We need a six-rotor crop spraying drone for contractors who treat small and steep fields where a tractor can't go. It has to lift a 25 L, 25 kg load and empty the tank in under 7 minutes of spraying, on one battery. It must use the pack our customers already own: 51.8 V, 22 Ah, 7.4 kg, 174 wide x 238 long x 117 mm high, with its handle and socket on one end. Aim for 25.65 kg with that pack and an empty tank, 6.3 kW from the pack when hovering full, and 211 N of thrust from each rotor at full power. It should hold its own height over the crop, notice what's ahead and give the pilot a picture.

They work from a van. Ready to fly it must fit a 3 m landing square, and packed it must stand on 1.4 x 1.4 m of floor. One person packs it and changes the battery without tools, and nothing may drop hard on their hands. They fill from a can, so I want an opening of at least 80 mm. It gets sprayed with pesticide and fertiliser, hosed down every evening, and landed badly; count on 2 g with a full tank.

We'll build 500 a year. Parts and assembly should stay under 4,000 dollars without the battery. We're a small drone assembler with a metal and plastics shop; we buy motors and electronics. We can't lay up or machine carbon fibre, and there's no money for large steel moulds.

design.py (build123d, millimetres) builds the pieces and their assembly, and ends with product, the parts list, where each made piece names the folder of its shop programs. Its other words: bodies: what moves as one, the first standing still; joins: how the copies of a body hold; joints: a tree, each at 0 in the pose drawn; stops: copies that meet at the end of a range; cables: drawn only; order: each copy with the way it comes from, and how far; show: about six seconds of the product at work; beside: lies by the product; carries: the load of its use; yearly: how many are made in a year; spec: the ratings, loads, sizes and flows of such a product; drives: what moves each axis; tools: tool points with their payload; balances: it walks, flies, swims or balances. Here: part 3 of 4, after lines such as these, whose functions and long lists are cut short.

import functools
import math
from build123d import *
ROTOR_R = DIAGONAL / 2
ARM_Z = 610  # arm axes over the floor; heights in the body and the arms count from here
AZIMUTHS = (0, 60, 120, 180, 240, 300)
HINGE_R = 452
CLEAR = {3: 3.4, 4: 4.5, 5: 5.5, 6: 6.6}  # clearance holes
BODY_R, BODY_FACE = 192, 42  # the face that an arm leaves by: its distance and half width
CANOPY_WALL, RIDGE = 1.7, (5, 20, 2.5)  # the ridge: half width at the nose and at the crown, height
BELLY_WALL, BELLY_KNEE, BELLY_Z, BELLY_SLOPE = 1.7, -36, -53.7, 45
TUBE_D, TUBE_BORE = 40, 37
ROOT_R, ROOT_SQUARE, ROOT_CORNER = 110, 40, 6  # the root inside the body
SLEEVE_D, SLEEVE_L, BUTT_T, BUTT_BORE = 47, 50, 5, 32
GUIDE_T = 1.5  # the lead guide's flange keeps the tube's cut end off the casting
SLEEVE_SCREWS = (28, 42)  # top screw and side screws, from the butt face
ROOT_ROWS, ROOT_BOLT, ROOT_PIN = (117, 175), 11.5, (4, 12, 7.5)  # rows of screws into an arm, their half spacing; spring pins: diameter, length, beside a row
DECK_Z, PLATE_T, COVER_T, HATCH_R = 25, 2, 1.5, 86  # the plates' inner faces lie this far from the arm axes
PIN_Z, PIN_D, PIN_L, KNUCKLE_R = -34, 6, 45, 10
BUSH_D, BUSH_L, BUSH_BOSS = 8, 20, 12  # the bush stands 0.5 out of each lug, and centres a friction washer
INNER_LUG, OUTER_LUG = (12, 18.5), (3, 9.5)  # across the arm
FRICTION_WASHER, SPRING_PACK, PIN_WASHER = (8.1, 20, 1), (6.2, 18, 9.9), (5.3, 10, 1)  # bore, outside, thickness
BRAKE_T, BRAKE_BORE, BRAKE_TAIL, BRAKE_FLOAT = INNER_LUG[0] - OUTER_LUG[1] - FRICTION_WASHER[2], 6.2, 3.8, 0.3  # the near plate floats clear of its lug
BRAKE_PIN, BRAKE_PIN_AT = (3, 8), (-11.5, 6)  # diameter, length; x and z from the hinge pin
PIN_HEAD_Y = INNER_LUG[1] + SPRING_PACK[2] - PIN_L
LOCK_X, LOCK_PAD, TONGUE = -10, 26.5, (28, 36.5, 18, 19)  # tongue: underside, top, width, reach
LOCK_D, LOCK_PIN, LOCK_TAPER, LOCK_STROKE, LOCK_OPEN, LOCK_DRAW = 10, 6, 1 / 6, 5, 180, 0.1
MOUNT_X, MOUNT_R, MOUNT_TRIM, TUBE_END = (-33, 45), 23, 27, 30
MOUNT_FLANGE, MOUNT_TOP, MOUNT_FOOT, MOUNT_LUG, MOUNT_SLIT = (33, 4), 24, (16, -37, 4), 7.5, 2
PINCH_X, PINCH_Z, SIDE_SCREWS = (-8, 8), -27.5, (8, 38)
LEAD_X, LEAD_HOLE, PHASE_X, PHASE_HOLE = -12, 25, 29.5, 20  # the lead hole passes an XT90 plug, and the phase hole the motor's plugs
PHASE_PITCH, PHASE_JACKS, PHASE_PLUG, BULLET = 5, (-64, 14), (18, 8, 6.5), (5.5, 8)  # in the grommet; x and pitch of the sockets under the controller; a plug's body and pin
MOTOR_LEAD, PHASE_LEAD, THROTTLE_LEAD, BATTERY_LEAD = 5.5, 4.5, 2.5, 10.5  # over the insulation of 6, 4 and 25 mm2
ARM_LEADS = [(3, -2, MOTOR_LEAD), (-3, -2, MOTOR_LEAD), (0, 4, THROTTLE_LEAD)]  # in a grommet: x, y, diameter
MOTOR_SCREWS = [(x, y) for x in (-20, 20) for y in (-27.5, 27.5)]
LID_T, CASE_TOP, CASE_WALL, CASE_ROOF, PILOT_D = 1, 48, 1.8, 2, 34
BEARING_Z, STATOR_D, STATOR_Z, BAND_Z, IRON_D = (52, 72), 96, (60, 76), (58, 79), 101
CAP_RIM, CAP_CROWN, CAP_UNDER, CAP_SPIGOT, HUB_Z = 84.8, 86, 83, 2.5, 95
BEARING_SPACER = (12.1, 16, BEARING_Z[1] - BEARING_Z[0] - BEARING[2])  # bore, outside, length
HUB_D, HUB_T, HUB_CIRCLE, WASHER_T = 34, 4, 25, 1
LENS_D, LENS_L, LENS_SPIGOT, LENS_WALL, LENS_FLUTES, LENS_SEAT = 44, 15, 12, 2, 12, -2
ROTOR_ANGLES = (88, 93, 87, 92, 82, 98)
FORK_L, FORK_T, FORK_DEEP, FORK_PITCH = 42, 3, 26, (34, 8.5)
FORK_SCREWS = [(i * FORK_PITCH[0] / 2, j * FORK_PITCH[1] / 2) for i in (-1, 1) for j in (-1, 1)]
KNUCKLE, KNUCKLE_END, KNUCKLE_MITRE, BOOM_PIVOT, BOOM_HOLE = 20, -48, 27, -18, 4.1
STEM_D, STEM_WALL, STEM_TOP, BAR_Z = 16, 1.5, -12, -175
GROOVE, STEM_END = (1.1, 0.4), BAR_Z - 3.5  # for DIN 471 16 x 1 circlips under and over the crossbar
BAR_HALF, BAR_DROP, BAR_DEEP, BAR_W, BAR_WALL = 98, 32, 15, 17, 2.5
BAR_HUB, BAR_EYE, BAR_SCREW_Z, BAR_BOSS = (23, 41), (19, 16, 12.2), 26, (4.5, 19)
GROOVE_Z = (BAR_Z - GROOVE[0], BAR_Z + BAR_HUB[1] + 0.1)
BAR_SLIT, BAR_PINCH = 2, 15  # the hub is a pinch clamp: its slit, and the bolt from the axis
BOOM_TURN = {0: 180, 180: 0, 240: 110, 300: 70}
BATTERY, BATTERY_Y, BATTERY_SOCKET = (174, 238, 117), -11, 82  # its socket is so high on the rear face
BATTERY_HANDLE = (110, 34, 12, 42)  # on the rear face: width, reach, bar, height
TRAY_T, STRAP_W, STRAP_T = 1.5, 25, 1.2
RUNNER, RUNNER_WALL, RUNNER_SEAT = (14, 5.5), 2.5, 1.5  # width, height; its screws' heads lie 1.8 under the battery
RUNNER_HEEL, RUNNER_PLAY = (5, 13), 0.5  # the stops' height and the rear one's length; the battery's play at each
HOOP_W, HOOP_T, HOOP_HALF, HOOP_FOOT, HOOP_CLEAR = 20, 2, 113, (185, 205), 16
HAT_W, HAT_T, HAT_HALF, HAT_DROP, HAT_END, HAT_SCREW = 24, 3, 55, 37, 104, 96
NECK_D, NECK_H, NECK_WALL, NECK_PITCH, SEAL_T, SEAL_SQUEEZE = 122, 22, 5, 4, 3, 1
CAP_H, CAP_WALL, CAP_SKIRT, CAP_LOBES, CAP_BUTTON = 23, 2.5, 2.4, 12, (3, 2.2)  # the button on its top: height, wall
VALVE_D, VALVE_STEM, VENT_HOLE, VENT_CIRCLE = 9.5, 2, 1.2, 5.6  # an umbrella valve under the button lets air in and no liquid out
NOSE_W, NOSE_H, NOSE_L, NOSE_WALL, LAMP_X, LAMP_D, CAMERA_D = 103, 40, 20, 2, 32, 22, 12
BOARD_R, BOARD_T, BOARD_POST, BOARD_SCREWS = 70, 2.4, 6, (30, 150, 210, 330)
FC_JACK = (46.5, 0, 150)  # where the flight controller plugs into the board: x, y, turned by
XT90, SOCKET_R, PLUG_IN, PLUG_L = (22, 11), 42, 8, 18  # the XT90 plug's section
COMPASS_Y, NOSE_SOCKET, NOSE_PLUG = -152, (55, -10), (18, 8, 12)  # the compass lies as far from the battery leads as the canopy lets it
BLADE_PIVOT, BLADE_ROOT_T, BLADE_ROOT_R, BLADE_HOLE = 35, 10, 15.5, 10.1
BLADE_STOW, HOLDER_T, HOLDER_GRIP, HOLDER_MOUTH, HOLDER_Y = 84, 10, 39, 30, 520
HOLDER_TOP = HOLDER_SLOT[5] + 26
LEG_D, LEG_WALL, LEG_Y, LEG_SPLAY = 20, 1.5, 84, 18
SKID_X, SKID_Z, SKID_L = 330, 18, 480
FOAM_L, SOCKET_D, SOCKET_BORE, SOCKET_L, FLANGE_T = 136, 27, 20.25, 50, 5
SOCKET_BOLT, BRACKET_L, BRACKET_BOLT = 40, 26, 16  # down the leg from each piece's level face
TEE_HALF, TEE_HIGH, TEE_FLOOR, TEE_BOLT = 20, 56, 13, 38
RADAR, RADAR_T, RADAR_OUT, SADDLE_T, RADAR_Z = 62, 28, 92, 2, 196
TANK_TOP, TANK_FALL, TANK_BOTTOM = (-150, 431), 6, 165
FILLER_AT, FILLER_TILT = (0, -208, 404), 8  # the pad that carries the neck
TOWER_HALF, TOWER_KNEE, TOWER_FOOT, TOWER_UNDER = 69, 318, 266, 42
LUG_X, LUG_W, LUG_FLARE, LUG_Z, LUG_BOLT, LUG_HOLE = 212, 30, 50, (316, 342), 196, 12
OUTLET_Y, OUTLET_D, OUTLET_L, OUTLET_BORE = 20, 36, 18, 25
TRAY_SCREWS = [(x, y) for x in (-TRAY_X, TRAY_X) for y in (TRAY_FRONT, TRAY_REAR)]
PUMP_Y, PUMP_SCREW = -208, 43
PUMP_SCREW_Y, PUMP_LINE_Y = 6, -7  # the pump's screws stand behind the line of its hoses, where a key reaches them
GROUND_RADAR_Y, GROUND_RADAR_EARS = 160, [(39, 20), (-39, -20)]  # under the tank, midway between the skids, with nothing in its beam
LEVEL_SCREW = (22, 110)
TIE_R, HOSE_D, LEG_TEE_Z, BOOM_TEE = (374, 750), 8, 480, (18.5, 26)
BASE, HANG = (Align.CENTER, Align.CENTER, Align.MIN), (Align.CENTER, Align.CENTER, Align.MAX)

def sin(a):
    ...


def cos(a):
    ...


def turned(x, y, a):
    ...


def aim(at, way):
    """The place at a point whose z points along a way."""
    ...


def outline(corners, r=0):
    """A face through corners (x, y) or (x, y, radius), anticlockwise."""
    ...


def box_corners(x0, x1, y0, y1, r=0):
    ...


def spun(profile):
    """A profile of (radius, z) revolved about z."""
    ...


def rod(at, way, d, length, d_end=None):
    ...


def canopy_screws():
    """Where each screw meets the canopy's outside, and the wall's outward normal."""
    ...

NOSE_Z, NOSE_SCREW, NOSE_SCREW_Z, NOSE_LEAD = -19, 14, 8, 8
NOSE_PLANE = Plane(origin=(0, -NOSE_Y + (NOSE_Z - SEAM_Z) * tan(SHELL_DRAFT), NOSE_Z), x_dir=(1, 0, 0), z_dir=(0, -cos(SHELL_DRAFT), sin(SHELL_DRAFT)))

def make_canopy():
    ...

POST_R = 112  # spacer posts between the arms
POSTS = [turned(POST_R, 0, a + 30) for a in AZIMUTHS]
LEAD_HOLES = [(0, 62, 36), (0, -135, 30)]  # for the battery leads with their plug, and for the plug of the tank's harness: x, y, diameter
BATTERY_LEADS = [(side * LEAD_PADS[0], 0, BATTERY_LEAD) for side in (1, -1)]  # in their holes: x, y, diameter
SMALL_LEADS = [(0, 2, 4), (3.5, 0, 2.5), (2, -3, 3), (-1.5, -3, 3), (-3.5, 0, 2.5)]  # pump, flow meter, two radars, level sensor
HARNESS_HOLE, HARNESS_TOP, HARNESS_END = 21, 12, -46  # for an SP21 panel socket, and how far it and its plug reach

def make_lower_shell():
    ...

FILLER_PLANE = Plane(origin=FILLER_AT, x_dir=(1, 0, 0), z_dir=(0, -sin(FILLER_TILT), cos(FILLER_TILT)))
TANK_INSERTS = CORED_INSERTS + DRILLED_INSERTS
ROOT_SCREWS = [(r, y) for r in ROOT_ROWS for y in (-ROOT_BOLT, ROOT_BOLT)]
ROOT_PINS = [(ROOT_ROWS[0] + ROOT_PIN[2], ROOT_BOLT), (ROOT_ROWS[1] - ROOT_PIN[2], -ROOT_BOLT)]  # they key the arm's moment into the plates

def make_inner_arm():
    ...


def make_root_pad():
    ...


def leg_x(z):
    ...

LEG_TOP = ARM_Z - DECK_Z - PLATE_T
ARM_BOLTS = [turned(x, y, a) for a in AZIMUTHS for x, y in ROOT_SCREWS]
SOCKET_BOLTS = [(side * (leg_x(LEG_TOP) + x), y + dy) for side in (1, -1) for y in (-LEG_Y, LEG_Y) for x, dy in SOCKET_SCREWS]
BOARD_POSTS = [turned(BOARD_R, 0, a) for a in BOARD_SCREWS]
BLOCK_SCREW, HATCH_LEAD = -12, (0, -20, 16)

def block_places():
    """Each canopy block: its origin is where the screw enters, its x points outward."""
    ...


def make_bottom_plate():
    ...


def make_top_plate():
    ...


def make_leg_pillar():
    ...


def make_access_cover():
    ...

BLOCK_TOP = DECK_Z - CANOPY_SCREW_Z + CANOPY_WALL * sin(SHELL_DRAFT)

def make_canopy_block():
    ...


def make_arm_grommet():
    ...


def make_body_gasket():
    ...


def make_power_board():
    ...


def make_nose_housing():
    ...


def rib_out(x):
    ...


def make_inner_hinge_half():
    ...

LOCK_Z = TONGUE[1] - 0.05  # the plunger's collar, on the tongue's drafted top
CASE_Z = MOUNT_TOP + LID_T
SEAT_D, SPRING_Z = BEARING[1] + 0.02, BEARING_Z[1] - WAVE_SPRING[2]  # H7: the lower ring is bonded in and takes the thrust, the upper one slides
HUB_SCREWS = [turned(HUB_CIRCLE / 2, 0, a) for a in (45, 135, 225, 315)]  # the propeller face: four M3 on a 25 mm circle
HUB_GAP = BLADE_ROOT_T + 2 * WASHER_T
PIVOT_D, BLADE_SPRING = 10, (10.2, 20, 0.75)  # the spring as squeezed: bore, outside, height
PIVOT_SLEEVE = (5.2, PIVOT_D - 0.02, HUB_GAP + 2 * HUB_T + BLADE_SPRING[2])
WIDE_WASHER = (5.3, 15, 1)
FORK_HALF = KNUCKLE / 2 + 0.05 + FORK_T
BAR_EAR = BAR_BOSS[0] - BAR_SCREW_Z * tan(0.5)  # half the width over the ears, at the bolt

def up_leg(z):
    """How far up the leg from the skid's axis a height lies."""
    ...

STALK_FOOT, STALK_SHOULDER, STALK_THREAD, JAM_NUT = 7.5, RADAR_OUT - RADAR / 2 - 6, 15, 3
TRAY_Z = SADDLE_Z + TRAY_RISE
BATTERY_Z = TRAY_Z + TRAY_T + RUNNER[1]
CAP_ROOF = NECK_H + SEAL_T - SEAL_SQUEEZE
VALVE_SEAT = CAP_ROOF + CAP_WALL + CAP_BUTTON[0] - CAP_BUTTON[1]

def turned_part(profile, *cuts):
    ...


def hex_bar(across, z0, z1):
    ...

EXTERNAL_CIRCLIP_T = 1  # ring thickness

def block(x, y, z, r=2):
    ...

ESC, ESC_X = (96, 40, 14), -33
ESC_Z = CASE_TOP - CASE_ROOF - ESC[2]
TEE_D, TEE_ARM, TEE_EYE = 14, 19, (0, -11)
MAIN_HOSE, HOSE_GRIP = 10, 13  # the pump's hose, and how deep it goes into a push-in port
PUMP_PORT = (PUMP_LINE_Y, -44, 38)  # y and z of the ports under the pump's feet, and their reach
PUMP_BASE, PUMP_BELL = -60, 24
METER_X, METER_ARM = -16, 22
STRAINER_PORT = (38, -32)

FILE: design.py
# ---------------------------------------------------------------- bought: electrics
def make_battery():
    x, y, z = BATTERY
    with BuildPart() as battery:
        Box(x, y, z, align=BASE)
        fillet(battery.edges().filter_by(Axis.Y), 5)
        with BuildSketch(Plane.XZ.offset(y / 2)):  # the end panel's grooves and its four corner pads
            for width, height in ((44, 60), (76, 92), (150, 44)):
                with Locations((0, z / 2)):
                    add(outline(box_corners(-width / 2, width / 2, -height / 2, height / 2, 8)) - outline(box_corners(2.5 - width / 2, width / 2 - 2.5, 2.5 - height / 2, height / 2 - 2.5, 5.5)))
        extrude(amount=-2, mode=Mode.SUBTRACT)
        with BuildSketch(Plane.XZ.offset(y / 2)):
            with Locations((0, z - 13)), GridLocations(x - 34, 1, 2, 1):
                RectangleRounded(28, 18, 3)
        extrude(amount=5)
        with BuildSketch(Plane.XZ.offset(y / 2)):
            with Locations((0, 21)), GridLocations(x - 34, 1, 2, 1):
                RectangleRounded(28, 18, 3)
        extrude(amount=2)
        with BuildSketch(Plane.XZ.offset(y / 2 - 24)):  # the seam of its end cap
            with Locations((0, z / 2)):
                Rectangle(x + 2, z + 2)
                RectangleRounded(x - 2, z - 2, 4, mode=Mode.SUBTRACT)
        extrude(amount=-1.5, mode=Mode.SUBTRACT)
        wide, reach, bar, high = BATTERY_HANDLE
        with BuildSketch(Plane.XY.offset(high)):
            with Locations((0, y / 2)):
                RectangleRounded(wide + 2 * bar, 2 * (reach + bar), bar + 6)
                RectangleRounded(wide, 2 * reach, 6, mode=Mode.SUBTRACT)
        extrude(amount=bar / 2, both=True)
        with Locations((0, y / 2, BATTERY_SOCKET)):
            Box(28, 2 * PLUG_IN, 12, mode=Mode.SUBTRACT)
    return battery.part


def plug(width, height, length):
    """A keyed plug along y: its nose goes into the socket at y = 0."""
    with BuildPart() as part:
        with Locations((0, -PLUG_IN / 2, 0)):
            Box(width - 2.96, PLUG_IN, height - 3)
        with Locations((0, length / 2, 0)):
            Box(width, length, height)
    return part.part


def make_motor_socket():
    with BuildPart() as socket:
        with Locations((0, (SOCKET_R - BOARD_R) / 2, 0)):
            Box(XT90[0], BOARD_R - SOCKET_R, XT90[1])
        Box(XT90[0] - 3, 2 * PLUG_IN, XT90[1] - 3, mode=Mode.SUBTRACT)
    return socket.part


def make_battery_strap():
    half, low, high = BATTERY[0] / 2, TRAY_Z, BATTERY_Z + BATTERY[2]
    loop = lambda by: outline([(-half - by, low - by, by), (half + by, low - by, by), (half + by, high + by, 5 + by), (-half - by, high + by, 5 + by)])
    with BuildPart() as strap:
        extrude(Plane.XZ * (loop(STRAP_T) - loop(0)), STRAP_W / 2, both=True)
        with Locations((half + STRAP_T, 0, high - 20)):  # its buckle, and the tail that is turned back through it
            Box(4, STRAP_W + 8, 14, align=(Align.MIN, Align.CENTER, Align.CENTER))
            Box(STRAP_T, STRAP_W, 90, align=(Align.MIN, Align.CENTER, Align.MAX))
    return strap.part


def make_radar():
    """The one that looks ahead, along y. Its z runs along the stalk, which screws into the face at z = 0."""
    with BuildPart() as radar:
        Box(RADAR, RADAR_T, RADAR, align=BASE)
        fillet(radar.edges().filter_by(Axis.Y), 6)
        add(rod((0, 0, RADAR), (0, 0, 1), 12, 14, 8))
        with Locations((0, 0, RADAR - 10)):
            Box(32, RADAR_T + 2, 10)
        with GridLocations(RADAR + 4, 1, 2, 1), Locations((0, 0, 12)):
            Box(8, 10, 8)
        add(rod((0, 0, 0), (0, 0, 1), 6, STALK_THREAD - 4), mode=Mode.SUBTRACT)
    return radar.part

def make_ground_radar():
    """It hangs by two ears, and its antenna looks plumb down."""
    with BuildPart() as radar:
        add(block(RADAR, RADAR, RADAR_T, 6).moved(Pos(0, 0, -RADAR_T)))
        add(rod((-RADAR / 2, 0, -RADAR_T / 2), (-1, 0, 0), 12, 14, 8))
        with BuildSketch(), Locations(*GROUND_RADAR_EARS):
            RectangleRounded(20, 12, 3)
            Circle(CLEAR[4] / 2, mode=Mode.SUBTRACT)
        extrude(amount=-3)
    return radar.part


def make_nose_lamp():
    with BuildPart() as lamp:
        add(spun([(0, -8), (12.5, -8), (12.5, 0), (LAMP_D / 2 - 0.1, 0), (LAMP_D / 2 - 0.1, NOSE_WALL + 0.5, 1.5), (0, NOSE_WALL + 0.5)]))
        with Locations((0, 0, NOSE_WALL + 0.5)), PolarLocations(5, 4, 45):  # a cup for each of its four lights
            Cone(2, 3.2, 1, align=HANG, mode=Mode.SUBTRACT)
    return lamp.part


def make_camera():
    return turned_part([(0, -8), (8, -8), (8, 0), (CAMERA_D / 2 - 0.1, 0), (CAMERA_D / 2 - 0.1, NOSE_WALL + 1), (4, NOSE_WALL + 1), (3, NOSE_WALL), (0, NOSE_WALL)])


def tube_plug(bore, head):
    r = bore / 2 + 0.02
    return turned_part([(0, -12), (r - 0.5, -12), (r, -11), (r, 0), (head / 2, 0), (head / 2, 3, 2), (0, 3)])


def make_saddle_washer():
    return turned_part(box_corners(2.15, 6, -SADDLE_T - 1.8, 0), rod((-10, 0, -SADDLE_T - LEG_D / 2), (1, 0, 0), LEG_D, 20))


def punched(leads):
    return [rod((x, y, -10), (0, 0, 1), d, 20) for x, y, d in leads]


BUSH_LEADS = [*ARM_LEADS, (0, -7.5, 2)]  # with the lamp's


def make_lead_bush():
    r = LEAD_HOLE / 2
    return turned_part([(0, -LID_T), (r - 2, -LID_T), (r - 2, -5), (r - 0.2, -5), (r - 0.2, -LID_T), (r + 0.1, -LID_T + 0.3), (r + 0.1, 0), (r + 1.5, 0), (r + 1.5, 1.2), (0, 1.2)], *punched(BUSH_LEADS))


def make_arm_bung():
    """It shuts the inner arm at the butt face, and holds the leads in the middle of the bore."""
    r = BUTT_BORE / 2
    return turned_part([(0, 0.5), (r + 0.2, 0.5), (r + 0.6, BUTT_T), (r + 1.3, BUTT_T), (r - 0.5, BUTT_T + 3), (r - 3, BUTT_T + 3), (r - 3, 4), (0, 4)], *punched(ARM_LEADS))


def make_lead_guide():
    """It lines the outer half's butt bore, where the leads slide; the tube's end stands on its flange."""
    r, flange, top = BUTT_BORE / 2, TUBE_D / 2 - 0.2, BUTT_T + GUIDE_T
    return turned_part([(r - 2, 0.2, 1.5), (r + 0.03, 0.2, 0), (r + 0.43, BUTT_T, 0), (flange, BUTT_T, 0), (flange, top, 0), (r - 2, top, 1.5)])


def make_vent_valve():
    r, t = VALVE_STEM / 2, CAP_BUTTON[1]
    return turned_part([(0, -1.4), (1.5, -1.4), (VALVE_D / 2, -0.3), (VALVE_D / 2, 0.1), (VALVE_D / 2 - 0.7, 0.1), (VALVE_D / 2 - 1.2, -0.3), (r, -0.3), (r, t), (r + 0.5, t), (0.6, t + 1.6), (0, t + 1.6)])


def make_harness_socket():
    """From the plate's underside."""
    r = HARNESS_HOLE / 2 - 0.5
    return turned_part([(0, -2), (8, -2), (8, -11), (10, -11), (10, -2), (13, -2), (13, 0), (r, 0), (r, HARNESS_TOP), (0, HARNESS_TOP)])


def make_harness_nut():
    with BuildPart() as nut:
        add(hex_bar(24, 0, 4))
        Hole(HARNESS_HOLE / 2 - 0.5)
    return nut.part


def make_harness_plug():
    return turned_part([(0, -3), (8.02, -3), (8.02, -11), (12, -11), (12, -38), (8, HARNESS_END), (0, HARNESS_END)])


def make_nose_socket():
    with BuildPart() as socket:
        with Locations((0, -8, 0)):
            Box(NOSE_PLUG[0], 16, NOSE_PLUG[1])
        Box(NOSE_PLUG[0] - 3, 2 * PLUG_IN, NOSE_PLUG[1] - 3, mode=Mode.SUBTRACT)
    return socket.part


def make_flight_controller():
    with BuildPart() as controller:
        add(block(*FC))
        with Locations((0, 0, FC[2])):  # keyed sockets: six throttles, then receivers and nose
            with PolarLocations(14, len(AZIMUTHS)):
                Box(4, 6, 8, mode=Mode.SUBTRACT)
            with Locations((0, HATCH_LEAD[1])), GridLocations(10, 1, 3, 1):
                Box(8, 4, 8, mode=Mode.SUBTRACT)
    return controller.part


def make_nose_grommet():
    r, low = NOSE_LEAD / 2, -CANOPY_WALL
    return turned_part([(2.5, low - 1.5), (r + 1.5, low - 1.5), (r + 1.5, low), (r, low), (r, 0), (r + 1.5, 0), (r + 1.5, 1.5), (2.5, 1.5)])


def lead_grommet(d, leads):
    """A blind grommet whose skin is punched to grip each lead; it is slit to its rim, and goes round them once their plug is through."""
    r = d / 2
    return turned_part([(0, 0.5), (r - 3, 0.5), (r - 3, -1.5), (r + 1.5, -1.5), (r + 1.5, 0), (r, 0), (r, PLATE_T), (r + 1.5, PLATE_T), (r + 1.5, PLATE_T + 1.5), (r - 3, PLATE_T + 1.5), (r - 3, PLATE_T - 0.5), (0, PLATE_T - 0.5)],
                       *(rod((x, y, 0), (0, 0, 1), lead, PLATE_T) for x, y, lead in leads))


# ---------------------------------------------------------------- where everything goes, in the order of assembly
PLACES, BODIES = {}, {"frame": []}
JOINS, JOINTS, STOPS, DRIVES, CABLES, ORDER = [], [], [], [], [], []
UP, DOWN, FLIP = (0, 0, 1), (0, 0, -1), Rot(180, 0, 0)
BODY = Pos(0, 0, ARM_Z)
ARM_NAMES = dict(zip(AZIMUTHS, ("right", "rear right", "rear left", "left", "front left", "front right")))  # as seen from ahead


def point(place, *xyz):
    return [round(v, 3) for v in (place * Pos(*xyz)).position]


def heading(place, way):
    return [round(v, 5) + 0.0 for v in (place * Pos(*way)).position - place.position]


def put(steps, name, *places, body="frame", way=UP, travel=30, **words):
    """Places copies of a piece; each comes in from a way in its own coordinates. Gives their names."""
    names, by_way = [], {}
    for place in places:
        PLACES.setdefault(name, []).append(place)
        names.append(f"{name}-{len(PLACES[name])}")
        by_way.setdefault(tuple(heading(place, way)), []).append(names[-1])
    BODIES.setdefault(body, []).extend(names)
    steps += [{"put": copies, **(words or {"from": w, "travel": travel})} for w, copies in by_way.items()]
    return names if len(names) > 1 else names[0]


def put_group(steps, name, inner, way, travel):
    steps += [{"group": name, "steps": inner}, {"put": ["@" + name], "from": way, "travel": travel}]


def screws(steps, name, *places, body="frame"):
    return put(steps, name, *places, body=body, travel=float(name.rpartition("x")[2]) + 3)


def bolted(steps, screw, d, grip, *places, body="frame"):
    """A screw from the z side of each place, and a lock nut behind the grip."""
    screws(steps, screw, *places, body=body)
    put(steps, f"Lock nut M{d}", *(place * Pos(0, 0, -grip) * FLIP for place in places), body=body, travel=14)


def join(how, first, *others):
    JOINS.extend([other, first, how] for other in others)


def hinge(name, on, moves, place, at, axis, **words):
    JOINTS.append({"name": name, "type": "hinge", "on": on, "moves": moves, "at": point(place, *at), "axis": heading(place, axis), **words})


def cable(d, finish, *stations):
    """A lead or hose through stations (body, place, point) or (body, place, point, way)."""
    points = [Vector(point(s[1], *s[2])) for s in stations]
    ways = [Vector(heading(s[1], s[3])) if len(s) > 3 else (points[k + 1] - points[k]).normalized() + (points[k] - points[k - 1]).normalized() for k, s in enumerate(stations)]
    CABLES.append({"d": d, "finish": finish, "through": [[s[0], list(p), [round(v, 4) for v in w.normalized()]] for s, p, w in zip(stations, points, ways)]})


def along(body, place, *points):
    """Stations on one body; a point may carry its way as (point, way)."""
    return [(body, place, *p) if isinstance(p[0], tuple) else (body, place, p) for p in points]


WORLD, OUT, IN = Pos(0, 0, 0), (1, 0, 0), (-1, 0, 0)
LEAD, HOSE = "black rubber", "#9a9ca0 plastic"
BOARD_Z = -DECK_Z + BOARD_POST
BOARD_TOP, FC, FC_PAD = BOARD_Z + BOARD_T, (44, 58, 15), 3
FC_TOP, PLUG_Z = BOARD_TOP + FC_PAD + FC[2], BOARD_TOP + XT90[1] / 2
TOP_Z, MOTOR_PLUG = DECK_Z + PLATE_T, Rot(0, 0, -90) * Pos(0, BOARD_R, PLUG_Z)
SHELL_POST = -BELLY_Z - BELLY_WALL - TOP_Z
COVER_Z = TOP_Z + COVER_T
NOSE_JACK = BODY * Pos(*NOSE_SOCKET, COVER_Z + NOSE_PLUG[1] / 2)
HARNESS, SOCKETS = BODY * Pos(*LEAD_HOLES[1][:2], -TOP_Z), {}
LEGS = [Pos(side * SKID_X, y, SKID_Z) * Rot(0, 0, 90 - 90 * side) * Rot(0, -LEG_SPLAY, 0) for side in (1, -1) for y in (-LEG_Y, LEG_Y)]


def lay_out_centre():
    plate = put(ORDER, "Bottom plate", BODY * Pos(0, 0, -TOP_Z))
    join("snap", plate, put(ORDER, "Battery grommet", BODY * Pos(*LEAD_HOLES[0][:2], -TOP_Z), travel=10))
    SOCKETS["harness"] = put(ORDER, "Harness socket", HARNESS, way=DOWN, travel=16)
    put(ORDER, "Harness nut", HARNESS * Pos(0, 0, PLATE_T), travel=14)
    join("glue", plate, put(ORDER, "Body gasket", BODY * Pos(0, 0, -DECK_Z)))
    put(ORDER, "Leg pillar", *(BODY * Rot(0, 0, turn) * Pos(leg_x(LEG_TOP), y, 0) for turn in (0, 180) for y in (-LEG_Y, LEG_Y)))
    put(ORDER, "Leg socket", *(leg * Pos(0, 0, up_leg(LEG_TOP)) for leg in LEGS), way=DOWN)
    screws(ORDER, "Cap screw M4x16", *(Pos(x, y, LEG_TOP - FLANGE_T) * FLIP for x, y in SOCKET_BOLTS))
    put(ORDER, "Spacer post", *(BODY * Pos(x, y, -DECK_Z) for x, y in POSTS))
    put(ORDER, "Shell post", *(BODY * Pos(x, y, -TOP_Z) * FLIP for x, y in POSTS), travel=12)
    put(ORDER, "Board post", *(BODY * Pos(x, y, -DECK_Z) for x, y in BOARD_POSTS))
    put(ORDER, "Lock nut M3", *(BODY * Pos(x, y, -TOP_Z) * FLIP for x, y in BOARD_POSTS), travel=10)
    unit = []
    board = put(unit, "Power board", BODY * Pos(0, 0, BOARD_Z))
    fitted = put(unit, "Motor socket", *(BODY * Rot(0, 0, a) * MOTOR_PLUG for a in AZIMUTHS))
    SOCKETS.update(zip(AZIMUTHS, fitted))
    join("solder", board, *fitted)
    pad = put(unit, "Damping pad", BODY * Pos(0, 0, BOARD_TOP))
    join("glue", pad, board, put(unit, "Flight controller", BODY * Pos(0, 0, BOARD_TOP + FC_PAD)))
    put_group(ORDER, "power board", unit, UP, 70)
    screws(ORDER, "Button screw M3x6", *(BODY * Pos(x, y, BOARD_TOP) for x, y in BOARD_POSTS))
    cable(3, LEAD, *along("frame", BODY, ((-FC[0] / 2, 18, BOARD_TOP + 14), IN), ((*turned(*FC_JACK), BOARD_TOP), DOWN)))


def sleeve_screws(steps, place, way, body):
    screws(steps, "Cap screw M4x8", place * Pos(way * SLEEVE_SCREWS[0], 0, rib_out(SLEEVE_SCREWS[0]) + 0.04), body=body)
    screws(steps, "Button screw M3x8", *(place * aim((way * SLEEVE_SCREWS[1], side * (rib_out(SLEEVE_SCREWS[1]) + 0.03), 0), (0, side, 0)) for side in (1, -1)), body=body)


def lay_out_rotor(steps, a, axis, arm):
    """Controller, motor and folding propeller; axis is the place of the rotor's axis on the arm's."""
    name, hand = ARM_NAMES[a], 1 if a % 120 == 0 else -1
    rotor, spin = f"{name} rotor", axis * Rot(0, 0, ROTOR_ANGLES[AZIMUTHS.index(a)])
    join("press", put(steps, "Case lid", axis * Pos(0, 0, MOUNT_TOP), body=arm), put(steps, "Lead bush", axis * Pos(LEAD_X, 0, CASE_Z) * Rot(0, 0, 90), body=arm, travel=12))
    unit = []
    case = put(unit, "Controller case", axis, body=arm)
    controller = put(unit, "Speed controller", axis * Pos(ESC_X, 0, ESC_Z), body=arm, way=DOWN)
    join("glue", case, controller)

    motor, bell = [], []
    base = put(motor, "Motor base", axis, body=arm)
    races = []
    for z, way in zip(BEARING_Z, (DOWN, UP)):
        if way == UP:
            put(motor, "Bearing spacer", axis * Pos(0, 0, z - BEARING_SPACER[2]), body=rotor)
            put(motor, "Wave spring", axis * Pos(0, 0, SPRING_Z), body=arm, travel=15)
        pair = [put([], "Bearing outer ring", axis * Pos(0, 0, z), body=arm), put([], "Bearing inner ring", axis * Pos(0, 0, z), body=rotor)]
        motor.append({"put": pair, "from": way, "travel": 20})
        if way == DOWN:
            join("glue", base, pair[0])  # with retaining compound
        races.append(pair[1])
    stator = put(motor, "Stator", axis, body=arm)
    cap = put(bell, "Motor cap", spin, body=rotor)
    shaft = put(bell, "Motor shaft", spin, body=rotor, travel=50)
    band = put(bell, "Magnet ring", spin, body=rotor, way=DOWN)
    join("glue", base, stator), join("glue", cap, band), join("press", shaft, cap, *races)
    put_group(motor, f"{name} bell", bell, UP, 40)
    put(motor, "Retaining washer", spin * Pos(0, 0, BEARING_Z[0]) * FLIP, body=rotor, travel=12)
    screws(motor, "Button screw M5x10", spin * Pos(0, 0, BEARING_Z[0] - WIDE_WASHER[2]) * FLIP, body=rotor)
    # The motor is set on the case and plugged in through its open underside; the lid then keeps the plugs in
    put_group(unit, f"{name} motor", motor, UP, 20)
    join("press", case, put(unit, "Phase grommet", axis * Pos(PHASE_X, 0, CASE_TOP - CASE_ROOF), body=arm, way=DOWN, travel=25))
    jacks = [axis * Pos(PHASE_JACKS[0], k * PHASE_JACKS[1], ESC_Z) for k in (-1, 0, 1)]
    join("press", controller, *put(unit, "Phase plug", *jacks, body=arm, way=DOWN, travel=16))  # plugged in, and drawn out by hand
    put_group(steps, f"{name} power unit", unit, UP, 30)
    screws(steps, "Cap screw M4x35", *(axis * Pos(x, y, MOUNT_TOP - MOUNT_FLANGE[1]) * FLIP for x, y in MOTOR_SCREWS), body=arm)

    hub, low = [], HUB_Z + HUB_T
    pivots = [spin * Rot(0, 0, turn) * Pos(BLADE_PIVOT, 0, 0) for turn in (0, 180)]
    put(hub, "Hub plate", spin * Pos(0, 0, HUB_Z), body=rotor)
    spacer = put(hub, "Hub spacer", spin * Pos(0, 0, low), body=rotor)
    put(hub, "Pivot sleeve", *(p * Pos(0, 0, HUB_Z - BLADE_SPRING[2]) for p in pivots), body=rotor)
    washers = put(hub, "Blade washer", *(p * Pos(0, 0, low) for p in pivots), body=rotor)
    blades = [put(hub, "Blade CCW" if hand > 0 else "Blade CW", p * Pos(0, 0, low + HUB_GAP / 2), body=f"{name} blade {k + 1}") for k, p in enumerate(pivots)]
    put(hub, "Blade washer", *(p * Pos(0, 0, low + HUB_GAP - WASHER_T) for p in pivots), body=rotor)
    put(hub, "Hub plate", spin * Pos(0, 0, low + HUB_GAP), body=rotor)
    tops = [p * Pos(0, 0, low + HUB_GAP + HUB_T) for p in pivots]
    put(hub, "Blade spring", *(p * Pos(0, 0, HUB_Z) * FLIP for p in pivots), body=rotor, travel=10)
    put(hub, "Retaining washer", *tops, *(top * Pos(0, 0, -PIVOT_SLEEVE[2]) * FLIP for top in tops), body=rotor, travel=10)
    bolted(hub, "Button screw M5x30", 5, PIVOT_SLEEVE[2] + 2 * WIDE_WASHER[2], *(top * Pos(0, 0, WIDE_WASHER[2]) for top in tops), body=rotor)
    put_group(steps, f"{name} propeller", hub, UP, 30)
    screws(steps, "Cap screw M3x30", *(spin * Pos(x, y, low + HUB_GAP + HUB_T) for x, y in HUB_SCREWS), body=rotor)

    hinge(rotor, arm, rotor, axis, (0, 0, BEARING_Z[1]), (0, 0, hand))
    # Direct drive at 0.087 N m an ampere: 3.3 N m and 2550 rpm hover it full; 7.9 N m and 3950 rpm give 211 N
    DRIVES.append({"joint": rotor, "by": [stator, band], "rated": 4, "peak": 8, "speed": 27000, "brake": False})
    for k, pivot in enumerate(pivots):
        joint = f"{name} blade {k + 1}"
        hinge(joint, rotor, joint, pivot, (0, 0, low + HUB_GAP / 2), UP, range=[-BLADE_FOLD, BLADE_FOLD], holds_by=[washers[k], blades[k]])
        STOPS.extend({"joint": joint, "at": end, "between": [blades[k], spacer]} for end in (-BLADE_FOLD, BLADE_FOLD))
    # The phase leads lie under the controller, past the lead bush
    level, bend = ESC_Z - PHASE_PLUG[2] / 2, 3.4 * PHASE_LEAD
    for k, (spread, past) in zip((-1, 0, 1), ((-8, -13), (3, 10), (10, 15.5))):
        y = k * PHASE_PITCH
        cable(PHASE_LEAD, LEAD, *along(arm, axis, ((PHASE_X, y, STATOR_Z[0] - 3.5), DOWN), ((PHASE_X, y, level + bend), DOWN), ((PHASE_X - bend, spread, level), (-bend, spread - y, 0)),
                                       ((LEAD_X, past, level), IN), ((PHASE_JACKS[0] + PHASE_PLUG[0] - PHASE_PLUG[1] / 2, k * PHASE_JACKS[1], level), IN)))


BLADE_FOLD, BOOM_FOLD = 111.5, 92


def lay_out_boom(steps, a, foot, arm):
    """A folding two-nozzle boom under a motor mount. Gives what must move before the arm folds, and where its hose ends."""
    name = ARM_NAMES[a]
    stem_body, bar_body = f"{name} boom", f"{name} crossbar"
    centre = foot * Pos(0, 0, BAR_Z) * Rot(0, 0, BOOM_TURN[a])
    fork = put(steps, "Boom fork", foot, body=arm, way=DOWN)
    screws(steps, "Button screw M3x8", *(foot * Pos(x, y, -FORK_T) * FLIP for x, y in FORK_SCREWS), body=arm)
    boom = []
    stem = put(boom, "Boom stem", foot, body=stem_body)
    knuckle = put(boom, "Boom knuckle", foot, body=stem_body, travel=45)
    join("glue", stem, knuckle)
    join("snap", stem, put(boom, "Circlip", foot * Pos(0, 0, GROOVE_Z[1]), body=stem_body, way=DOWN, travel=50))
    bar = put(boom, "Boom crossbar", centre, body=bar_body, way=DOWN, travel=45)
    join("snap", stem, put(boom, "Circlip", foot * Pos(0, 0, BAR_Z - EXTERNAL_CIRCLIP_T), body=stem_body, way=DOWN, travel=8))
    bolted(boom, "Button screw M3x16", 3, 2 * BAR_EAR, centre * aim((BAR_EAR, -BAR_PINCH, BAR_SCREW_Z), OUT), body=bar_body)
    join("press", stem, put(boom, "Stem plug", foot * Pos(0, 0, STEM_END) * FLIP, body=stem_body, travel=20))
    for turn in (0, 180):
        eye = centre * Rot(0, 0, turn) * Pos(BAR_HALF, 0, -BAR_DROP)
        boom.append({"put": [put([], part, eye, body=bar_body) for part in ("Nozzle body", "Nozzle cap")], "from": DOWN, "travel": 25})
        put(boom, "Nozzle inlet", eye * Pos(0, 0, BAR_EYE[1]), body=bar_body, travel=12)
        side = cos(turn)
        cable(6, HOSE, *along(bar_body, centre, ((side * TEE_ARM, *BOOM_TEE), (side, 0, 0)), (side * 66, 10, BOOM_TEE[1] - 3), ((side * BAR_HALF, 0, BAR_EYE[1] + 6 - BAR_DROP), (side * 0.15, 0, -1))))
    tee = put(boom, "Boom tee", centre * Pos(0, *BOOM_TEE) * Rot(90, 0, 0), body=bar_body, way=DOWN)
    tie = put(boom, "Boom tie", centre * Pos(0, 0, BOOM_TEE[1] + 11.5) * Rot(0, 0, 180), body=bar_body, in_place="tied")
    join("tie", tie, tee, bar)
    put_group(steps, stem_body, boom, DOWN, 35)
    bolted(steps, "Cap screw M4x35", 4, 2 * FORK_HALF, foot * aim((0, -FORK_HALF, BOOM_PIVOT), (0, -1, 0)), body=arm)
    first = {f"{name} swivel": 90 - BOOM_TURN[a]}
    hinge(stem_body, arm, stem_body, foot, (0, 0, BOOM_PIVOT), (0, 1, 0), range=[0, BOOM_FOLD], holds_by=[fork, knuckle], after=first)
    STOPS.append({"joint": stem_body, "at": 0, "between": [knuckle, fork]})
    hinge(f"{name} swivel", stem_body, bar_body, foot, (0, 0, BAR_Z + BAR_SCREW_Z), UP, holds_by=[bar, stem])  # its hose lets it turn about 120 degrees each way, not all round
    return {**first, stem_body: 90}, along(bar_body, centre, ((0, BOOM_TEE[0], BOOM_TEE[1] + TEE_ARM), DOWN))


FOLDED, HOSE_ENDS = {}, {}
SNAKE = (48, 14)  # the leads in the outer tube: half a wave, and its height


def lay_out_arm(a):
    name, place = ARM_NAMES[a], BODY * Rot(0, 0, a)
    arm, butt, axis, inner, outer = f"{name} arm", place * Pos(HINGE_R, 0, 0), place * Pos(ROTOR_R, 0, 0), [], []
    root = put(inner, "Inner arm", place)
    for face in (place, place * FLIP):
        pins = put(inner, "Spring pin", *(face * Pos(x, y, TOP_Z - ROOT_PIN[1]) for x, y in ROOT_PINS), travel=12)
        join("press", root, *pins), join("press", put(inner, "Root pad", face * Pos(0, 0, ROOT_SQUARE / 2), travel=12), *pins)
    join("press", root, put(inner, "Arm grommet", place * Plane.YZ.offset(BODY_R - 5.5).location, travel=270))  # stretched on
    fixed = put(inner, "Inner hinge half", butt, way=OUT, travel=55)
    join("glue", root, fixed)
    sleeve_screws(inner, butt, -1, "frame")
    seat = put(inner, "Lock seat", butt * Pos(LOCK_X - LOCK_DRAW, 0, LOCK_PAD), travel=10)
    join("glue", fixed, seat)
    join("snap", fixed, put(inner, "Arm bung", butt * Plane(origin=(0, 0, 0), x_dir=(0, -1, 0), z_dir=IN).location, way=DOWN, travel=12))
    put(inner, "Pin sleeve", butt * aim((0, PIN_HEAD_Y, PIN_Z), (0, 1, 0)), way=DOWN, travel=14)

    moving = put(outer, "Outer hinge half", butt, body=arm)
    join("press", moving, put(outer, "Lead guide", butt * Plane.YZ.location, body=arm, travel=55))
    tube = put(outer, "Outer tube", place, body=arm, way=OUT, travel=55)
    join("glue", tube, moving)  # epoxy with 0.15 glass beads, which centre the tube; the screws are set in it wet
    sleeve_screws(outer, butt, 1, arm)
    join("press", moving, put(outer, "Hinge bush", butt * aim((0, 0, PIN_Z), (0, -1, 0)), body=arm, travel=BUSH_L + 3))
    join("glue", moving, *put(outer, "Friction washer", *(butt * aim((0, side * OUTER_LUG[1], PIN_Z), (0, side, 0)) for side in (1, -1)), body=arm, travel=20))
    join("clamp", tube, put(outer, "Motor mount", axis, body=arm, way=OUT, travel=70))
    screws(outer, "Cap screw M4x16", *(axis * aim((x, -MOUNT_LUG, PINCH_Z), (0, -1, 0)) for x in PINCH_X), body=arm)
    lamp, end = [], axis * Plane.YZ.offset(MOUNT_X[1]).location
    lens = put(lamp, "Lamp lens", end, body=arm)
    join("glue", lens, put(lamp, "Arm lamp", end * Pos(0, 0, LENS_SEAT), body=arm, way=DOWN, travel=20))
    put_group(outer, f"{name} lamp", lamp, heading(place, OUT), 20)
    screws(outer, "Button screw M3x5", *(axis * aim((x, side * MOUNT_R, 0), (0, side, 0)) for x in SIDE_SCREWS for side in (1, -1)), body=arm)
    lay_out_rotor(outer, a, axis, arm)
    first = {f"{name} lock": LOCK_OPEN}
    if a in BOOM_TURN:
        moves, inlet = lay_out_boom(outer, a, axis * Pos(0, 0, MOUNT_FOOT[1]), arm)
        first |= moves
        for steps, body, held, r in ((inner, "frame", root, TIE_R[0]), (outer, arm, tube, TIE_R[1])):
            join("tie", held, put(steps, "Arm tie", place * Plane.YZ.offset(r).location, body=body, in_place="tied"))
        under, aside = -(TUBE_D + HOSE_D) / 2, -BOOM_TEE[0] * cos(BOOM_TURN[a])
        HOSE_ENDS[a] = [*along("frame", place, ((TIE_R[0], 0, under), OUT), (HINGE_R - 8, 0, -50.5)),
                        *along(arm, place, (570, 0, -58), (660, 0, -43), ((TIE_R[1], 0, under), OUT), (ROTOR_R - 85, -aside / 3, -45), (ROTOR_R - 32, -aside, -100)), *inlet]
    put_group(inner, f"{name} outer arm", outer, heading(place, OUT), 40)
    put(inner, "Brake plate", *(butt * Plane(origin=(0, y, PIN_Z), x_dir=OUT, z_dir=(0, -1, 0)).location for y in (INNER_LUG[0], BRAKE_T - INNER_LUG[0])), way=(0, -1, 0), travel=25)
    put(inner, "Hinge pin", butt * aim((0, PIN_HEAD_Y, PIN_Z), (0, -1, 0)), travel=60)
    keys = [butt * aim((BRAKE_PIN_AT[0], side * (INNER_LUG[1] - BRAKE_PIN[1]), PIN_Z + BRAKE_PIN_AT[1]), (0, side, 0)) for side in (1, -1)]
    join("press", fixed, *put(inner, "Brake pin", *keys, travel=12))
    for part, y in (("Spring pack", INNER_LUG[1]), ("Pin washer", PIN_HEAD_Y + PIN_L), ("Lock nut M5", PIN_HEAD_Y + PIN_L + PIN_WASHER[2])):
        put(inner, part, butt * aim((0, y, PIN_Z), (0, 1, 0)), travel=20)
    collar = butt * Pos(LOCK_X, 0, LOCK_Z)
    plunger, lever = put([], "Lock body", collar, body=arm), put([], "Lock lever", collar, body=f"{name} lock")
    inner.append({"put": [plunger, lever], "from": UP, "travel": 16})
    put_group(ORDER, arm, inner, UP, 70)
    screws(ORDER, "Cap screw M4x12", *(place * Pos(x, y, -TOP_Z) * FLIP for x, y in ROOT_SCREWS))
    join("press", SOCKETS[a], put(ORDER, "Motor plug", place * MOTOR_PLUG, way=(0, 1, 0), travel=12))  # plugged in, and drawn out by hand

    hinge(f"{name} fold", "frame", arm, butt, (0, 0, PIN_Z), (0, 1, 0), range=[0, 90], after=first, holds_by=[lever, seat])
    STOPS.extend({"joint": f"{name} fold", "at": end, "between": [moving, fixed]} for end in (0, 90))
    JOINTS.append({"name": f"{name} lock", "type": "screw", "pitch": LOCK_STROKE * 360 / LOCK_OPEN, "on": arm, "moves": f"{name} lock", "at": point(collar, 0, 0, 0), "axis": UP, "range": [0, LOCK_OPEN],
                   "holds_by": [plunger, lever]})  # by its own spring and rest notch
    FOLDED.update(first)

    # The power leads are twisted in the inner arm and gripped by its bung; all three are snaked in the outer tube, 60 mm of slack for the fold
    floor, bush = ESC_Z, ROTOR_R + LEAD_X
    for y, z, d in ARM_LEADS:
        if d == MOTOR_LEAD:
            start = [((BOARD_R + PLUG_L, -1.8 * y, PLUG_Z), OUT), *((130 + 35 * k, -y * cos(90 * k), z - y * sin(90 * k)) for k in range(9))]
        else:
            start = [((14, 0, FC_TOP - 4), UP), ((14, 0, FC_TOP), UP), ((24, 0, FC_TOP + 10), OUT), ((130, 0, 8), OUT), ((400, 0, 8), OUT)]
        snake = [((HINGE_R + 50 + SNAKE[0] * k, -y or 7.5, SNAKE[1] * (1 if k % 2 else -1)), OUT) for k in range(8)]
        cable(d, LEAD, *along("frame", place, *start, ((HINGE_R - BUTT_T, -y, z), OUT), ((HINGE_R, -y, z), OUT)),
              *along(arm, place, *snake, ((bush - z - 17, -y, z), OUT), ((bush - z, -y, z + 17), UP), ((bush - z, -y, floor), UP)))
    _, y, d = BUSH_LEADS[-1]
    cable(d, LEAD, *along(arm, axis, ((LEAD_X - y, 0, floor), DOWN), ((LEAD_X - y, 0, 12), DOWN), ((LEAD_X - y + 12, 0, 0), OUT), ((MOUNT_X[1] + LENS_SEAT - 2, 0, 0), OUT)))


def close_centre():
    top = []
    plate = put(top, "Top plate", BODY * Pos(0, 0, DECK_Z))
    put(top, "Canopy block", *(BODY * place for place in block_places()), way=DOWN)
    screws(top, "Button screw M3x8", *(BODY * place * Pos(BLOCK_SCREW, 0, BLOCK_TOP + PLATE_T) for place in block_places()))
    put_group(ORDER, "top plate", top, UP, 40)
    screws(ORDER, "Cap screw M4x12", *(BODY * Pos(x, y, TOP_Z) for x, y in ARM_BOLTS))
    screws(ORDER, "Button screw M4x10", *(BODY * Pos(x, y, TOP_Z) for x, y in SOCKET_BOLTS))
    join("glue", plate, put(ORDER, "Satellite receiver", BODY * Pos(0, COMPASS_Y, TOP_Z)))
    hatch = []
    cover = put(hatch, "Access cover", BODY * Pos(0, 0, TOP_Z))
    SOCKETS["nose"] = put(hatch, "Nose socket", NOSE_JACK)
    join("glue", cover, SOCKETS["nose"], put(hatch, "Radio receiver", BODY * Pos(0, -55, COVER_Z)))
    put_group(ORDER, "access cover", hatch, UP, 30)
    screws(ORDER, "Button screw M3x10", *(BODY * Pos(x, y, COVER_Z) for x, y in POSTS))
    y, high = HATCH_LEAD[1], COVER_Z + 9
    ends = [[((-14, y - 4, high), (-1, -0.6, 0)), (-32, -55, high), (-30, -100, high - 2), ((-15, COMPASS_Y + 20, TOP_Z + 7), (0.6, -0.8, 0))],
            [((0, y - 10, high), (0, -1, 0)), ((0, -42.5, high), (0, -1, 0))],
            [((15, y - 4, high), (1, -0.6, 0)), ((42, NOSE_SOCKET[1] - 32, high - 2), OUT), ((NOSE_SOCKET[0], NOSE_SOCKET[1] - 16, COVER_Z + NOSE_PLUG[1] / 2), (0, 1, 0))]]
    for side, end in zip((-1, 0, 1), ends):  # from the flight controller to both receivers and to the nose's socket
        cable(3, LEAD, *along("frame", BODY, ((10 * side, y, FC_TOP - 4), UP), ((10 * side, y, FC_TOP), UP), ((4 * side, y, TOP_Z), UP), *end))
    put(ORDER, "Lower shell", BODY, way=DOWN, travel=70)
    screws(ORDER, "Button screw M3x8", *(BODY * Pos(x, y, BELLY_Z) * FLIP for x, y in POSTS))


def across(place, z, half, way=(0, 1, 0)):
    return place * aim(Vector(0, 0, z) + Vector(way) * half, way)


def lay_out_gear():
    for k, leg in enumerate(LEGS):
        unit = []
        put(unit, "Leg", leg)
        put(unit, "Tank bracket", leg * Pos(0, 0, up_leg(LUG_Z[0])), travel=310)
        bolted(unit, "Button screw M4x35", 4, SOCKET_D, across(leg, up_leg(LUG_Z[0]) - BRACKET_BOLT, SOCKET_D / 2, (0, (-1, 1, 1, -1)[k], 0)))
        put_group(ORDER, f"leg {k + 1}", unit, heading(leg, DOWN), 70)
        bolted(ORDER, "Button screw M4x35", 4, SOCKET_D - 0.9, across(leg, up_leg(LEG_TOP) - SOCKET_BOLT, SOCKET_D / 2 - 0.45, (0, (-1, 1, 1, -1)[k], 0)))
    for side, pair in ((1, LEGS[:2]), (-1, LEGS[2:])):
        unit, middle = [], Pos(side * SKID_X, 0, SKID_Z) * Rot(0, 0, 90 - 90 * side) * Rot(0, -LEG_SPLAY, 0)
        skid = put(unit, "Skid", middle)
        for leg, end in zip(pair, (-1, 1)):
            put(unit, "Skid tee", leg, way=(0, end * side, 0), travel=190)
            bolted(unit, "Button screw M4x35", 4, SOCKET_D, across(leg, 0, SOCKET_D / 2, OUT))
            tip = aim((side * SKID_X, end * SKID_L / 2, SKID_Z), (0, end, 0))
            join("press", skid, put(unit, "Skid sleeve", tip * Pos(0, 0, -FOAM_L), travel=150), put(unit, "Skid plug", tip, travel=20))
        put_group(ORDER, f"skid {side}", unit, heading(middle, DOWN), 55)
        bolted(ORDER, "Button screw M4x35", 4, SOCKET_D - 1, *(across(leg, TEE_BOLT, SOCKET_D / 2 - 0.5, OUT) for leg in pair))


def pushed_in(place, way, reach, ends=False):
    """Stations of a hose that starts, or ends, on the floor of a push-in port."""
    runs = tuple(Vector(way) * (-1 if ends else 1))
    return along("frame", place, *((tuple(Vector(way) * r), runs) for r in (reach - HOSE_GRIP, reach)))[::-1 if ends else 1]

def lay_out_tank():
    unit, pad = [], FILLER_PLANE.location
    tank = put(unit, "Tank", WORLD)
    join("press", tank, *put(unit, "Tank insert", *(aim(at, -Vector(way)) for at, way in TANK_INSERTS), travel=12))  # knurled, and sunk in hot
    join("weld", tank, put(unit, "Filler neck", pad))  # spin-welded, like the outlet
    lid = []
    cap = put(lid, "Filler cap", pad, body="cap")
    join("press", cap, put(lid, "Cap seal", pad * Pos(0, 0, CAP_ROOF - SEAL_T), body="cap", way=DOWN))
    join("snap", cap, put(lid, "Vent valve", pad * Pos(0, 0, VALVE_SEAT), body="cap", way=DOWN))
    put_group(unit, "cap", lid, heading(pad, UP), 30)
    JOINTS.append({"name": "filler cap", "type": "screw", "pitch": NECK_PITCH, "on": "frame", "moves": "cap", "at": FILLER_AT, "axis": heading(pad, UP), "range": [0, 1800], "comes_out": True})
    tray = put(unit, "Battery tray", Pos(0, 0, TRAY_Z))
    put(unit, "Battery runner", *(Pos(x, 0, TRAY_Z + TRAY_T) for x in sorted({x for x, _ in TRAY_SCREWS})))
    screws(unit, "Flange screw M4x10", *(Pos(x, y, TRAY_Z + TRAY_T + RUNNER_SEAT) for x, y in TRAY_SCREWS))  # tightened to 0.3 N m
    join("weld", tank, put(unit, "Tank outlet", Pos(0, OUTLET_Y, TANK_BOTTOM), way=DOWN))
    put(unit, "Strainer", Pos(0, OUTLET_Y, TANK_BOTTOM), way=DOWN)
    put(unit, "Level sensor", Pos(*LEVEL_SCREW, TANK_BOTTOM), way=DOWN)
    screws(unit, "Button screw M4x8", Pos(*LEVEL_SCREW, TANK_BOTTOM - 3) * FLIP)
    ground = Pos(0, GROUND_RADAR_Y, TANK_BOTTOM)
    put(unit, "Ground radar", ground, way=DOWN)
    screws(unit, "Button screw M4x8", *(ground * Pos(x, y, -3) * FLIP for x, y in GROUND_RADAR_EARS))
    foot = Pos(0, PUMP_Y, TOWER_FOOT)
    wing, feet = foot * Pos(0, PUMP_LINE_Y, -HAT_DROP - HAT_T), foot * Pos(0, 0, -HAT_T)
    put(unit, "Pump bracket", foot, way=DOWN)
    pump = [put([], "Pump", feet), put([], "Pump rotor", feet, body="pump rotor")]
    unit.append({"put": pump, "from": DOWN, "travel": 70})
    screws(unit, "Cap screw M4x12", *(feet * Pos(x, PUMP_SCREW_Y, -3) * FLIP for x in (-PUMP_SCREW, PUMP_SCREW)))
    # A short hose is pushed into each of the pump's ports; tee and flow meter are slid on to them from the sides, and bolted from below
    tee = wing * Pos(-HAT_SCREW - TEE_EYE[1], 0, -TEE_D / 2 - 0.1) * Rot(0, 0, -90)
    put(unit, "Pump tee", tee, way=(0, -1, 0), travel=50), put(unit, "Flow meter", wing * Pos(HAT_SCREW, 0, 0), way=OUT, travel=50)
    bolted(unit, "Button screw M3x22", 3, HAT_T + TEE_D + 0.2, *(wing * Pos(x, 0, -TEE_D - 0.2) * FLIP for x in (-HAT_SCREW, HAT_SCREW)))
    hinge("pump", "frame", "pump rotor", feet, (0, 0, PUMP_BASE), UP)
    DRIVES.append({"joint": "pump", "by": pump, "rated": 0.11, "peak": 0.25, "speed": 18000, "brake": False})
    put_group(ORDER, "tank", unit, (0, -1, 0), 520)

    join("press", SOCKETS["harness"], put(ORDER, "Harness plug", HARNESS, path=[(0, 0, -30), (0, -300, 0)]))  # plugged in, and locked by its ring
    for y in (-LEG_Y, LEG_Y):
        put(ORDER, "Lug sleeve", *(Pos(x, y, LUG_Z[0]) for x in (-LUG_BOLT, LUG_BOLT)))
        put(ORDER, "Battery hoop", Pos(0, y, 0), path=[(0, 0, 2), (0, 3 * y, 0)])
        bolted(ORDER, "Cap screw M5x40", 5, FLANGE_T + LUG_Z[1] - LUG_Z[0] + HOOP_T, *(Pos(x, y, LUG_Z[0] - FLANGE_T) * FLIP for x in (-LUG_BOLT, LUG_BOLT)))
    battery = put(ORDER, "Battery", Pos(0, BATTERY_Y, BATTERY_Z), path=[(0, 0, RUNNER_HEEL[0] + 0.5), (0, 400, 0)])
    join("tie", put(ORDER, "Battery strap", Pos(0, BATTERY_Y, 0), in_place="tied"), battery, tray)  # closed by hook and loop, and opened for each change
    socket = Pos(0, BATTERY_Y + BATTERY[1] / 2, BATTERY_Z + BATTERY_SOCKET)
    join("press", battery, put(ORDER, "Battery plug", socket, way=(0, 1, 0), travel=15))  # plugged in, and drawn out by hand
    _, y, _ = LEAD_HOLES[0]
    for (x, _, d), colour in zip(BATTERY_LEADS, ("#c0281e rubber", LEAD)):
        r = 3 * d
        knee = BATTERY_Z + BATTERY_SOCKET + 3 * r - ARM_Z
        cable(d, colour, *along("frame", BODY, ((x, y, BOARD_Z), DOWN), ((x, y, knee), DOWN), ((x, y + r, knee - r), (0, 1, 0))),
              *along("frame", socket, ((x, 28, 2 * r), (0, 1, 0)), ((x, 28 + r, r), DOWN), ((x, 28, 0), (0, -1, 0)), ((x, 22, 0), (0, -1, 0))))

    # Hoses: strainer, flow meter, pump, tee, a riser up each front leg, a tee for its two arms
    meter, (y, z, reach) = wing * Pos(HAT_SCREW + METER_X, 0, -TEE_D / 2), PUMP_PORT
    sump = Pos(0, OUTLET_Y, TANK_BOTTOM + STRAINER_PORT[1])
    cable(MAIN_HOSE, HOSE, *pushed_in(sump, OUT, STRAINER_PORT[0]), *along("frame", WORLD, (84, -25, 140), (82, -120, 180)), *pushed_in(meter, (0, 1, 0), METER_ARM, ends=True))
    cable(MAIN_HOSE, HOSE, *pushed_in(meter, IN, METER_ARM), *pushed_in(feet * Pos(0, y, z), OUT, reach, ends=True))
    cable(MAIN_HOSE, HOSE, *pushed_in(feet * Pos(0, y, z), IN, reach), *pushed_in(tee, (0, 1, 0), TEE_ARM, ends=True))
    feeds = {1: [*along("frame", tee, ((-TEE_ARM, 0, 0), IN)), *along("frame", WORLD, (-50, -150, 204), (30, -136, 198), (93, -131, 217), (138, -134, 244), (170, -137, 290), (190, -138, 328))],
             -1: [*along("frame", tee, ((TEE_ARM, 0, 0), OUT)), *along("frame", WORLD, (-94, -260, 234), (-110, -252, 266), (-146, -196, 302), (-177, -166, 329))]}
    for side, leg, arms in ((1, LEGS[0], (0, 300)), (-1, LEGS[2], (180, 240))):
        at = leg * Pos(0, -side * (LEG_D + TEE_D + 0.2) / 2, up_leg(LEG_TEE_Z))
        fork = at * Plane(origin=(0, 0, 0), x_dir=(0, 0, side), z_dir=(0, side, 0)).location
        tee = put(ORDER, "Leg tee", fork, way=(0, 0, -1))
        tie = put(ORDER, "Leg tie", leg * Pos(0, 0, up_leg(LEG_TEE_Z) - 12) * Rot(0, 0, 90 - 90 * side), in_place="tied")
        join("tie", tie, tee, f"Leg-{LEGS.index(leg) + 1}")
        cable(HOSE_D, HOSE, *feeds[side], *along("frame", WORLD, (side * 184, -131, 368), (side * 192, -112, 420)), *along("frame", at, ((0, 0, -TEE_ARM), UP)))
        cable(HOSE_D, HOSE, *along("frame", at, ((TEE_ARM, 0, 0), OUT)), *along("frame", WORLD, (side * 280, -48, 530)), *HOSE_ENDS[arms[0]])
        cable(HOSE_D, HOSE, *along("frame", at, ((0, 0, TEE_ARM), UP)), *along("frame", WORLD, (side * 158, -150, 545), (side * 155, -245, 572)), *HOSE_ENDS[arms[1]])

    # The radar that looks ahead, inside the right front leg
    stalk, unit = LEGS[0] * Plane(origin=(0, 0, up_leg(RADAR_Z)), x_dir=UP, z_dir=IN).location, []
    face = stalk * Pos(0, 0, RADAR_OUT - RADAR / 2)
    put(unit, "Radar stalk", stalk), put(unit, "Jam nut", face * Pos(0, 0, -JAM_NUT), travel=15), put(unit, "Radar", face, travel=15)
    put_group(ORDER, "radar", unit, heading(stalk, UP), 10)
    behind = stalk * Pos(0, 0, -LEG_D / 2 - SADDLE_T) * FLIP
    put(ORDER, "Saddle washer", behind, travel=10)
    screws(ORDER, "Button screw M4x30", behind)

    # The harness's leads pass in front of the battery, clear of its way out, and run down both sides of the tank
    y = LEAD_HOLES[1][1]
    tails = [([(168, -134, 374), (183, -153, 328), (160, -154, 288), (110, -168, 252), (58, -184, 218)], along("frame", feet, ((23, 0, PUMP_BASE + 3), IN))),
             ([(172, -128, 372), (186, -147, 328), (164, -147, 286), (124, -164, 232), (94, -203, 186)], along("frame", meter, ((0, 0, TEE_D / 2 - 21), UP))),
             ([(178, -120, 368), (194, -129, 328), (170, -122, 280), (135, -110, 205), (120, -98, 158)], along("frame", face, ((0, 0, RADAR + 14), DOWN)))]
    routes = [[*along("frame", WORLD, ((24, y - 7 - 4.5 * k, 521), (1, -0.2, 0)), (72, y - 7 - 4.5 * k, 531), (116, y + 2 - 4.5 * k, 516), (152, -112 - 5 * k, 440), *way), *end] for k, (way, end) in enumerate(tails)]
    tails = [([(-172, 38, 224), (-126, 128, 152)], along("frame", ground, ((-RADAR / 2 - 14, 0, -RADAR_T / 2), OUT))),
             ([(-172, 30, 228), (-122, 82, 154)], along("frame", WORLD, ((-14, LEVEL_SCREW[1], TANK_BOTTOM - 8), OUT)))]
    routes += [[*along("frame", WORLD, ((-24, y - 12 + 4 * k, 521), (-1, -0.2, 0)), (-66, y - 11 + 4 * k, 531), (-100 + 3 * k, y + 2 + 3 * k, 526), (-109 + 4 * k, -LEG_Y, 500), (-165, -36 - 5 * k, 420), (-192, -5 - 5 * k, 326), *way), *end]
               for k, (way, end) in enumerate(tails)]
    for (dx, dy, d), route in zip(SMALL_LEADS, routes):
        cable(d, LEAD, *along("frame", BODY, ((1.5 * dx, -BOARD_R + 6 + 1.5 * dy, BOARD_TOP), UP), ((1.5 * dx + 4, -86, dy + 2), (0.3, -1, 0)), ((1.5 * dx + 13, -POST_R, dy + 6), (0, -1, 0))),
              *along("frame", HARNESS, ((dx, dy, HARNESS_TOP), DOWN)))
        cable(d, LEAD, *along("frame", HARNESS, ((dx, dy, HARNESS_END), DOWN)), *route)


def lay_out_canopy():
    unit, nose, face = [], [], BODY * NOSE_PLANE.location
    join("snap", put(unit, "Canopy", BODY), put(unit, "Nose grommet", face * Pos(0, NOSE_SCREW_Z, 0), travel=10))
    housing = put(nose, "Nose housing", face)
    inside = face * Pos(0, 0, NOSE_L - NOSE_WALL)
    join("glue", housing, *put(nose, "Nose lamp", *(inside * Pos(x, 0, 0) for x in (-LAMP_X, LAMP_X)), way=DOWN), put(nose, "Camera", inside, way=DOWN))
    put_group(unit, "nose", nose, heading(face, UP), 20)
    screws(unit, "Tapping screw 2.9x9.5", *(face * Pos(x, NOSE_SCREW_Z, -CANOPY_WALL) * FLIP for x in (-NOSE_SCREW, NOSE_SCREW)))
    join("press", SOCKETS["nose"], put(ORDER, "Nose plug", NOSE_JACK, way=(0, 1, 0), travel=12))  # plugged in while the canopy is held over the body
    put_group(ORDER, "canopy", unit, UP, 90)
    screws(ORDER, "Button screw M3x8", *(BODY * aim(at, normal) for at, normal in canopy_screws()))
    # The nose's leads lie in a loop on the top plate, long enough to lift the canopy by a hand's breadth
    back, (x, y), high = NOSE_L - NOSE_WALL - 8, NOSE_SOCKET, COVER_Z + NOSE_PLUG[1] / 2
    for side, end in ((0, [((0, 7, back), (0, -0.3, 1))]), *((s, [(7 * s, 2.5, 8), ((s * (LAMP_X - 12.5), -2, back + 3), (s, 0, 0.3))]) for s in (1, -1))):
        off, across_bore = 2.5 * side, (1.15 * side, NOSE_SCREW_Z + (-0.7 if side else 1.3))
        loop = [((x - off, y + NOSE_PLUG[2], high), (0, 1, 0)), ((x + 17, y + 36 + off, high + 1), OUT), ((x + 34 + off, y + 10, high + 1), (0, -1, 0)), (78 + off, -95, high + 2), (46 + off, -160, high + 1),
                ((22 + off, -183, high + 1), (-0.6, -0.8, 0)), ((14 + off, -191, TOP_Z - 1), (-0.3, 0, -1)), ((4 + off, -185, 0), DOWN)]
        cable(2, LEAD, *along("frame", BODY, *loop), *along("frame", face, ((*across_bore, -5), UP), ((*across_bore, 0), UP), *end))


lay_out_centre()
for azimuth in AZIMUTHS:
    lay_out_arm(azimuth)
close_centre()
lay_out_gear()
lay_out_tank()
lay_out_canopy()
HOLDERS = put(ORDER, "Blade holder", *(Pos(0, HOLDER_Y + k * (HOLDER_T + 1), HOLDER_TOP) * Rot(-90, 0, 0) for k in range(len(AZIMUTHS))), way=(0, -1, 0))


def copies(name, piece):
    return [place * piece for place in PLACES[name]]


if __name__ == "__main__":
    assembly = Compound(children=[
        *copies("Bottom plate", make_bottom_plate()),  # Bottom plate
        *copies("Top plate", make_top_plate()),  # Top plate
        *copies("Access cover", make_access_cover()),  # Access cover
        *copies("Root pad", make_root_pad()),  # Root pad
        *copies("Leg pillar", make_leg_pillar()),  # Leg pillar
        *copies("Canopy block", make_canopy_block()),  # Canopy block
        *copies("Body gasket", make_body_gasket()),  # Body gasket
        *copies("Power board", make_power_board()),  # Power board
        *copies("Canopy", make_canopy()),  # Canopy
        *copies("Lower shell", make_lower_shell()),  # Lower shell
        *copies("Nose housing", make_nose_housing()),  # Nose housing
        *copies("Arm grommet", make_arm_grommet()),  # Arm grommet
        *copies("Inner arm", make_inner_arm()),  # Inner arm
        *copies("Inner hinge half", make_inner_hinge_half()),  # Inner hinge half
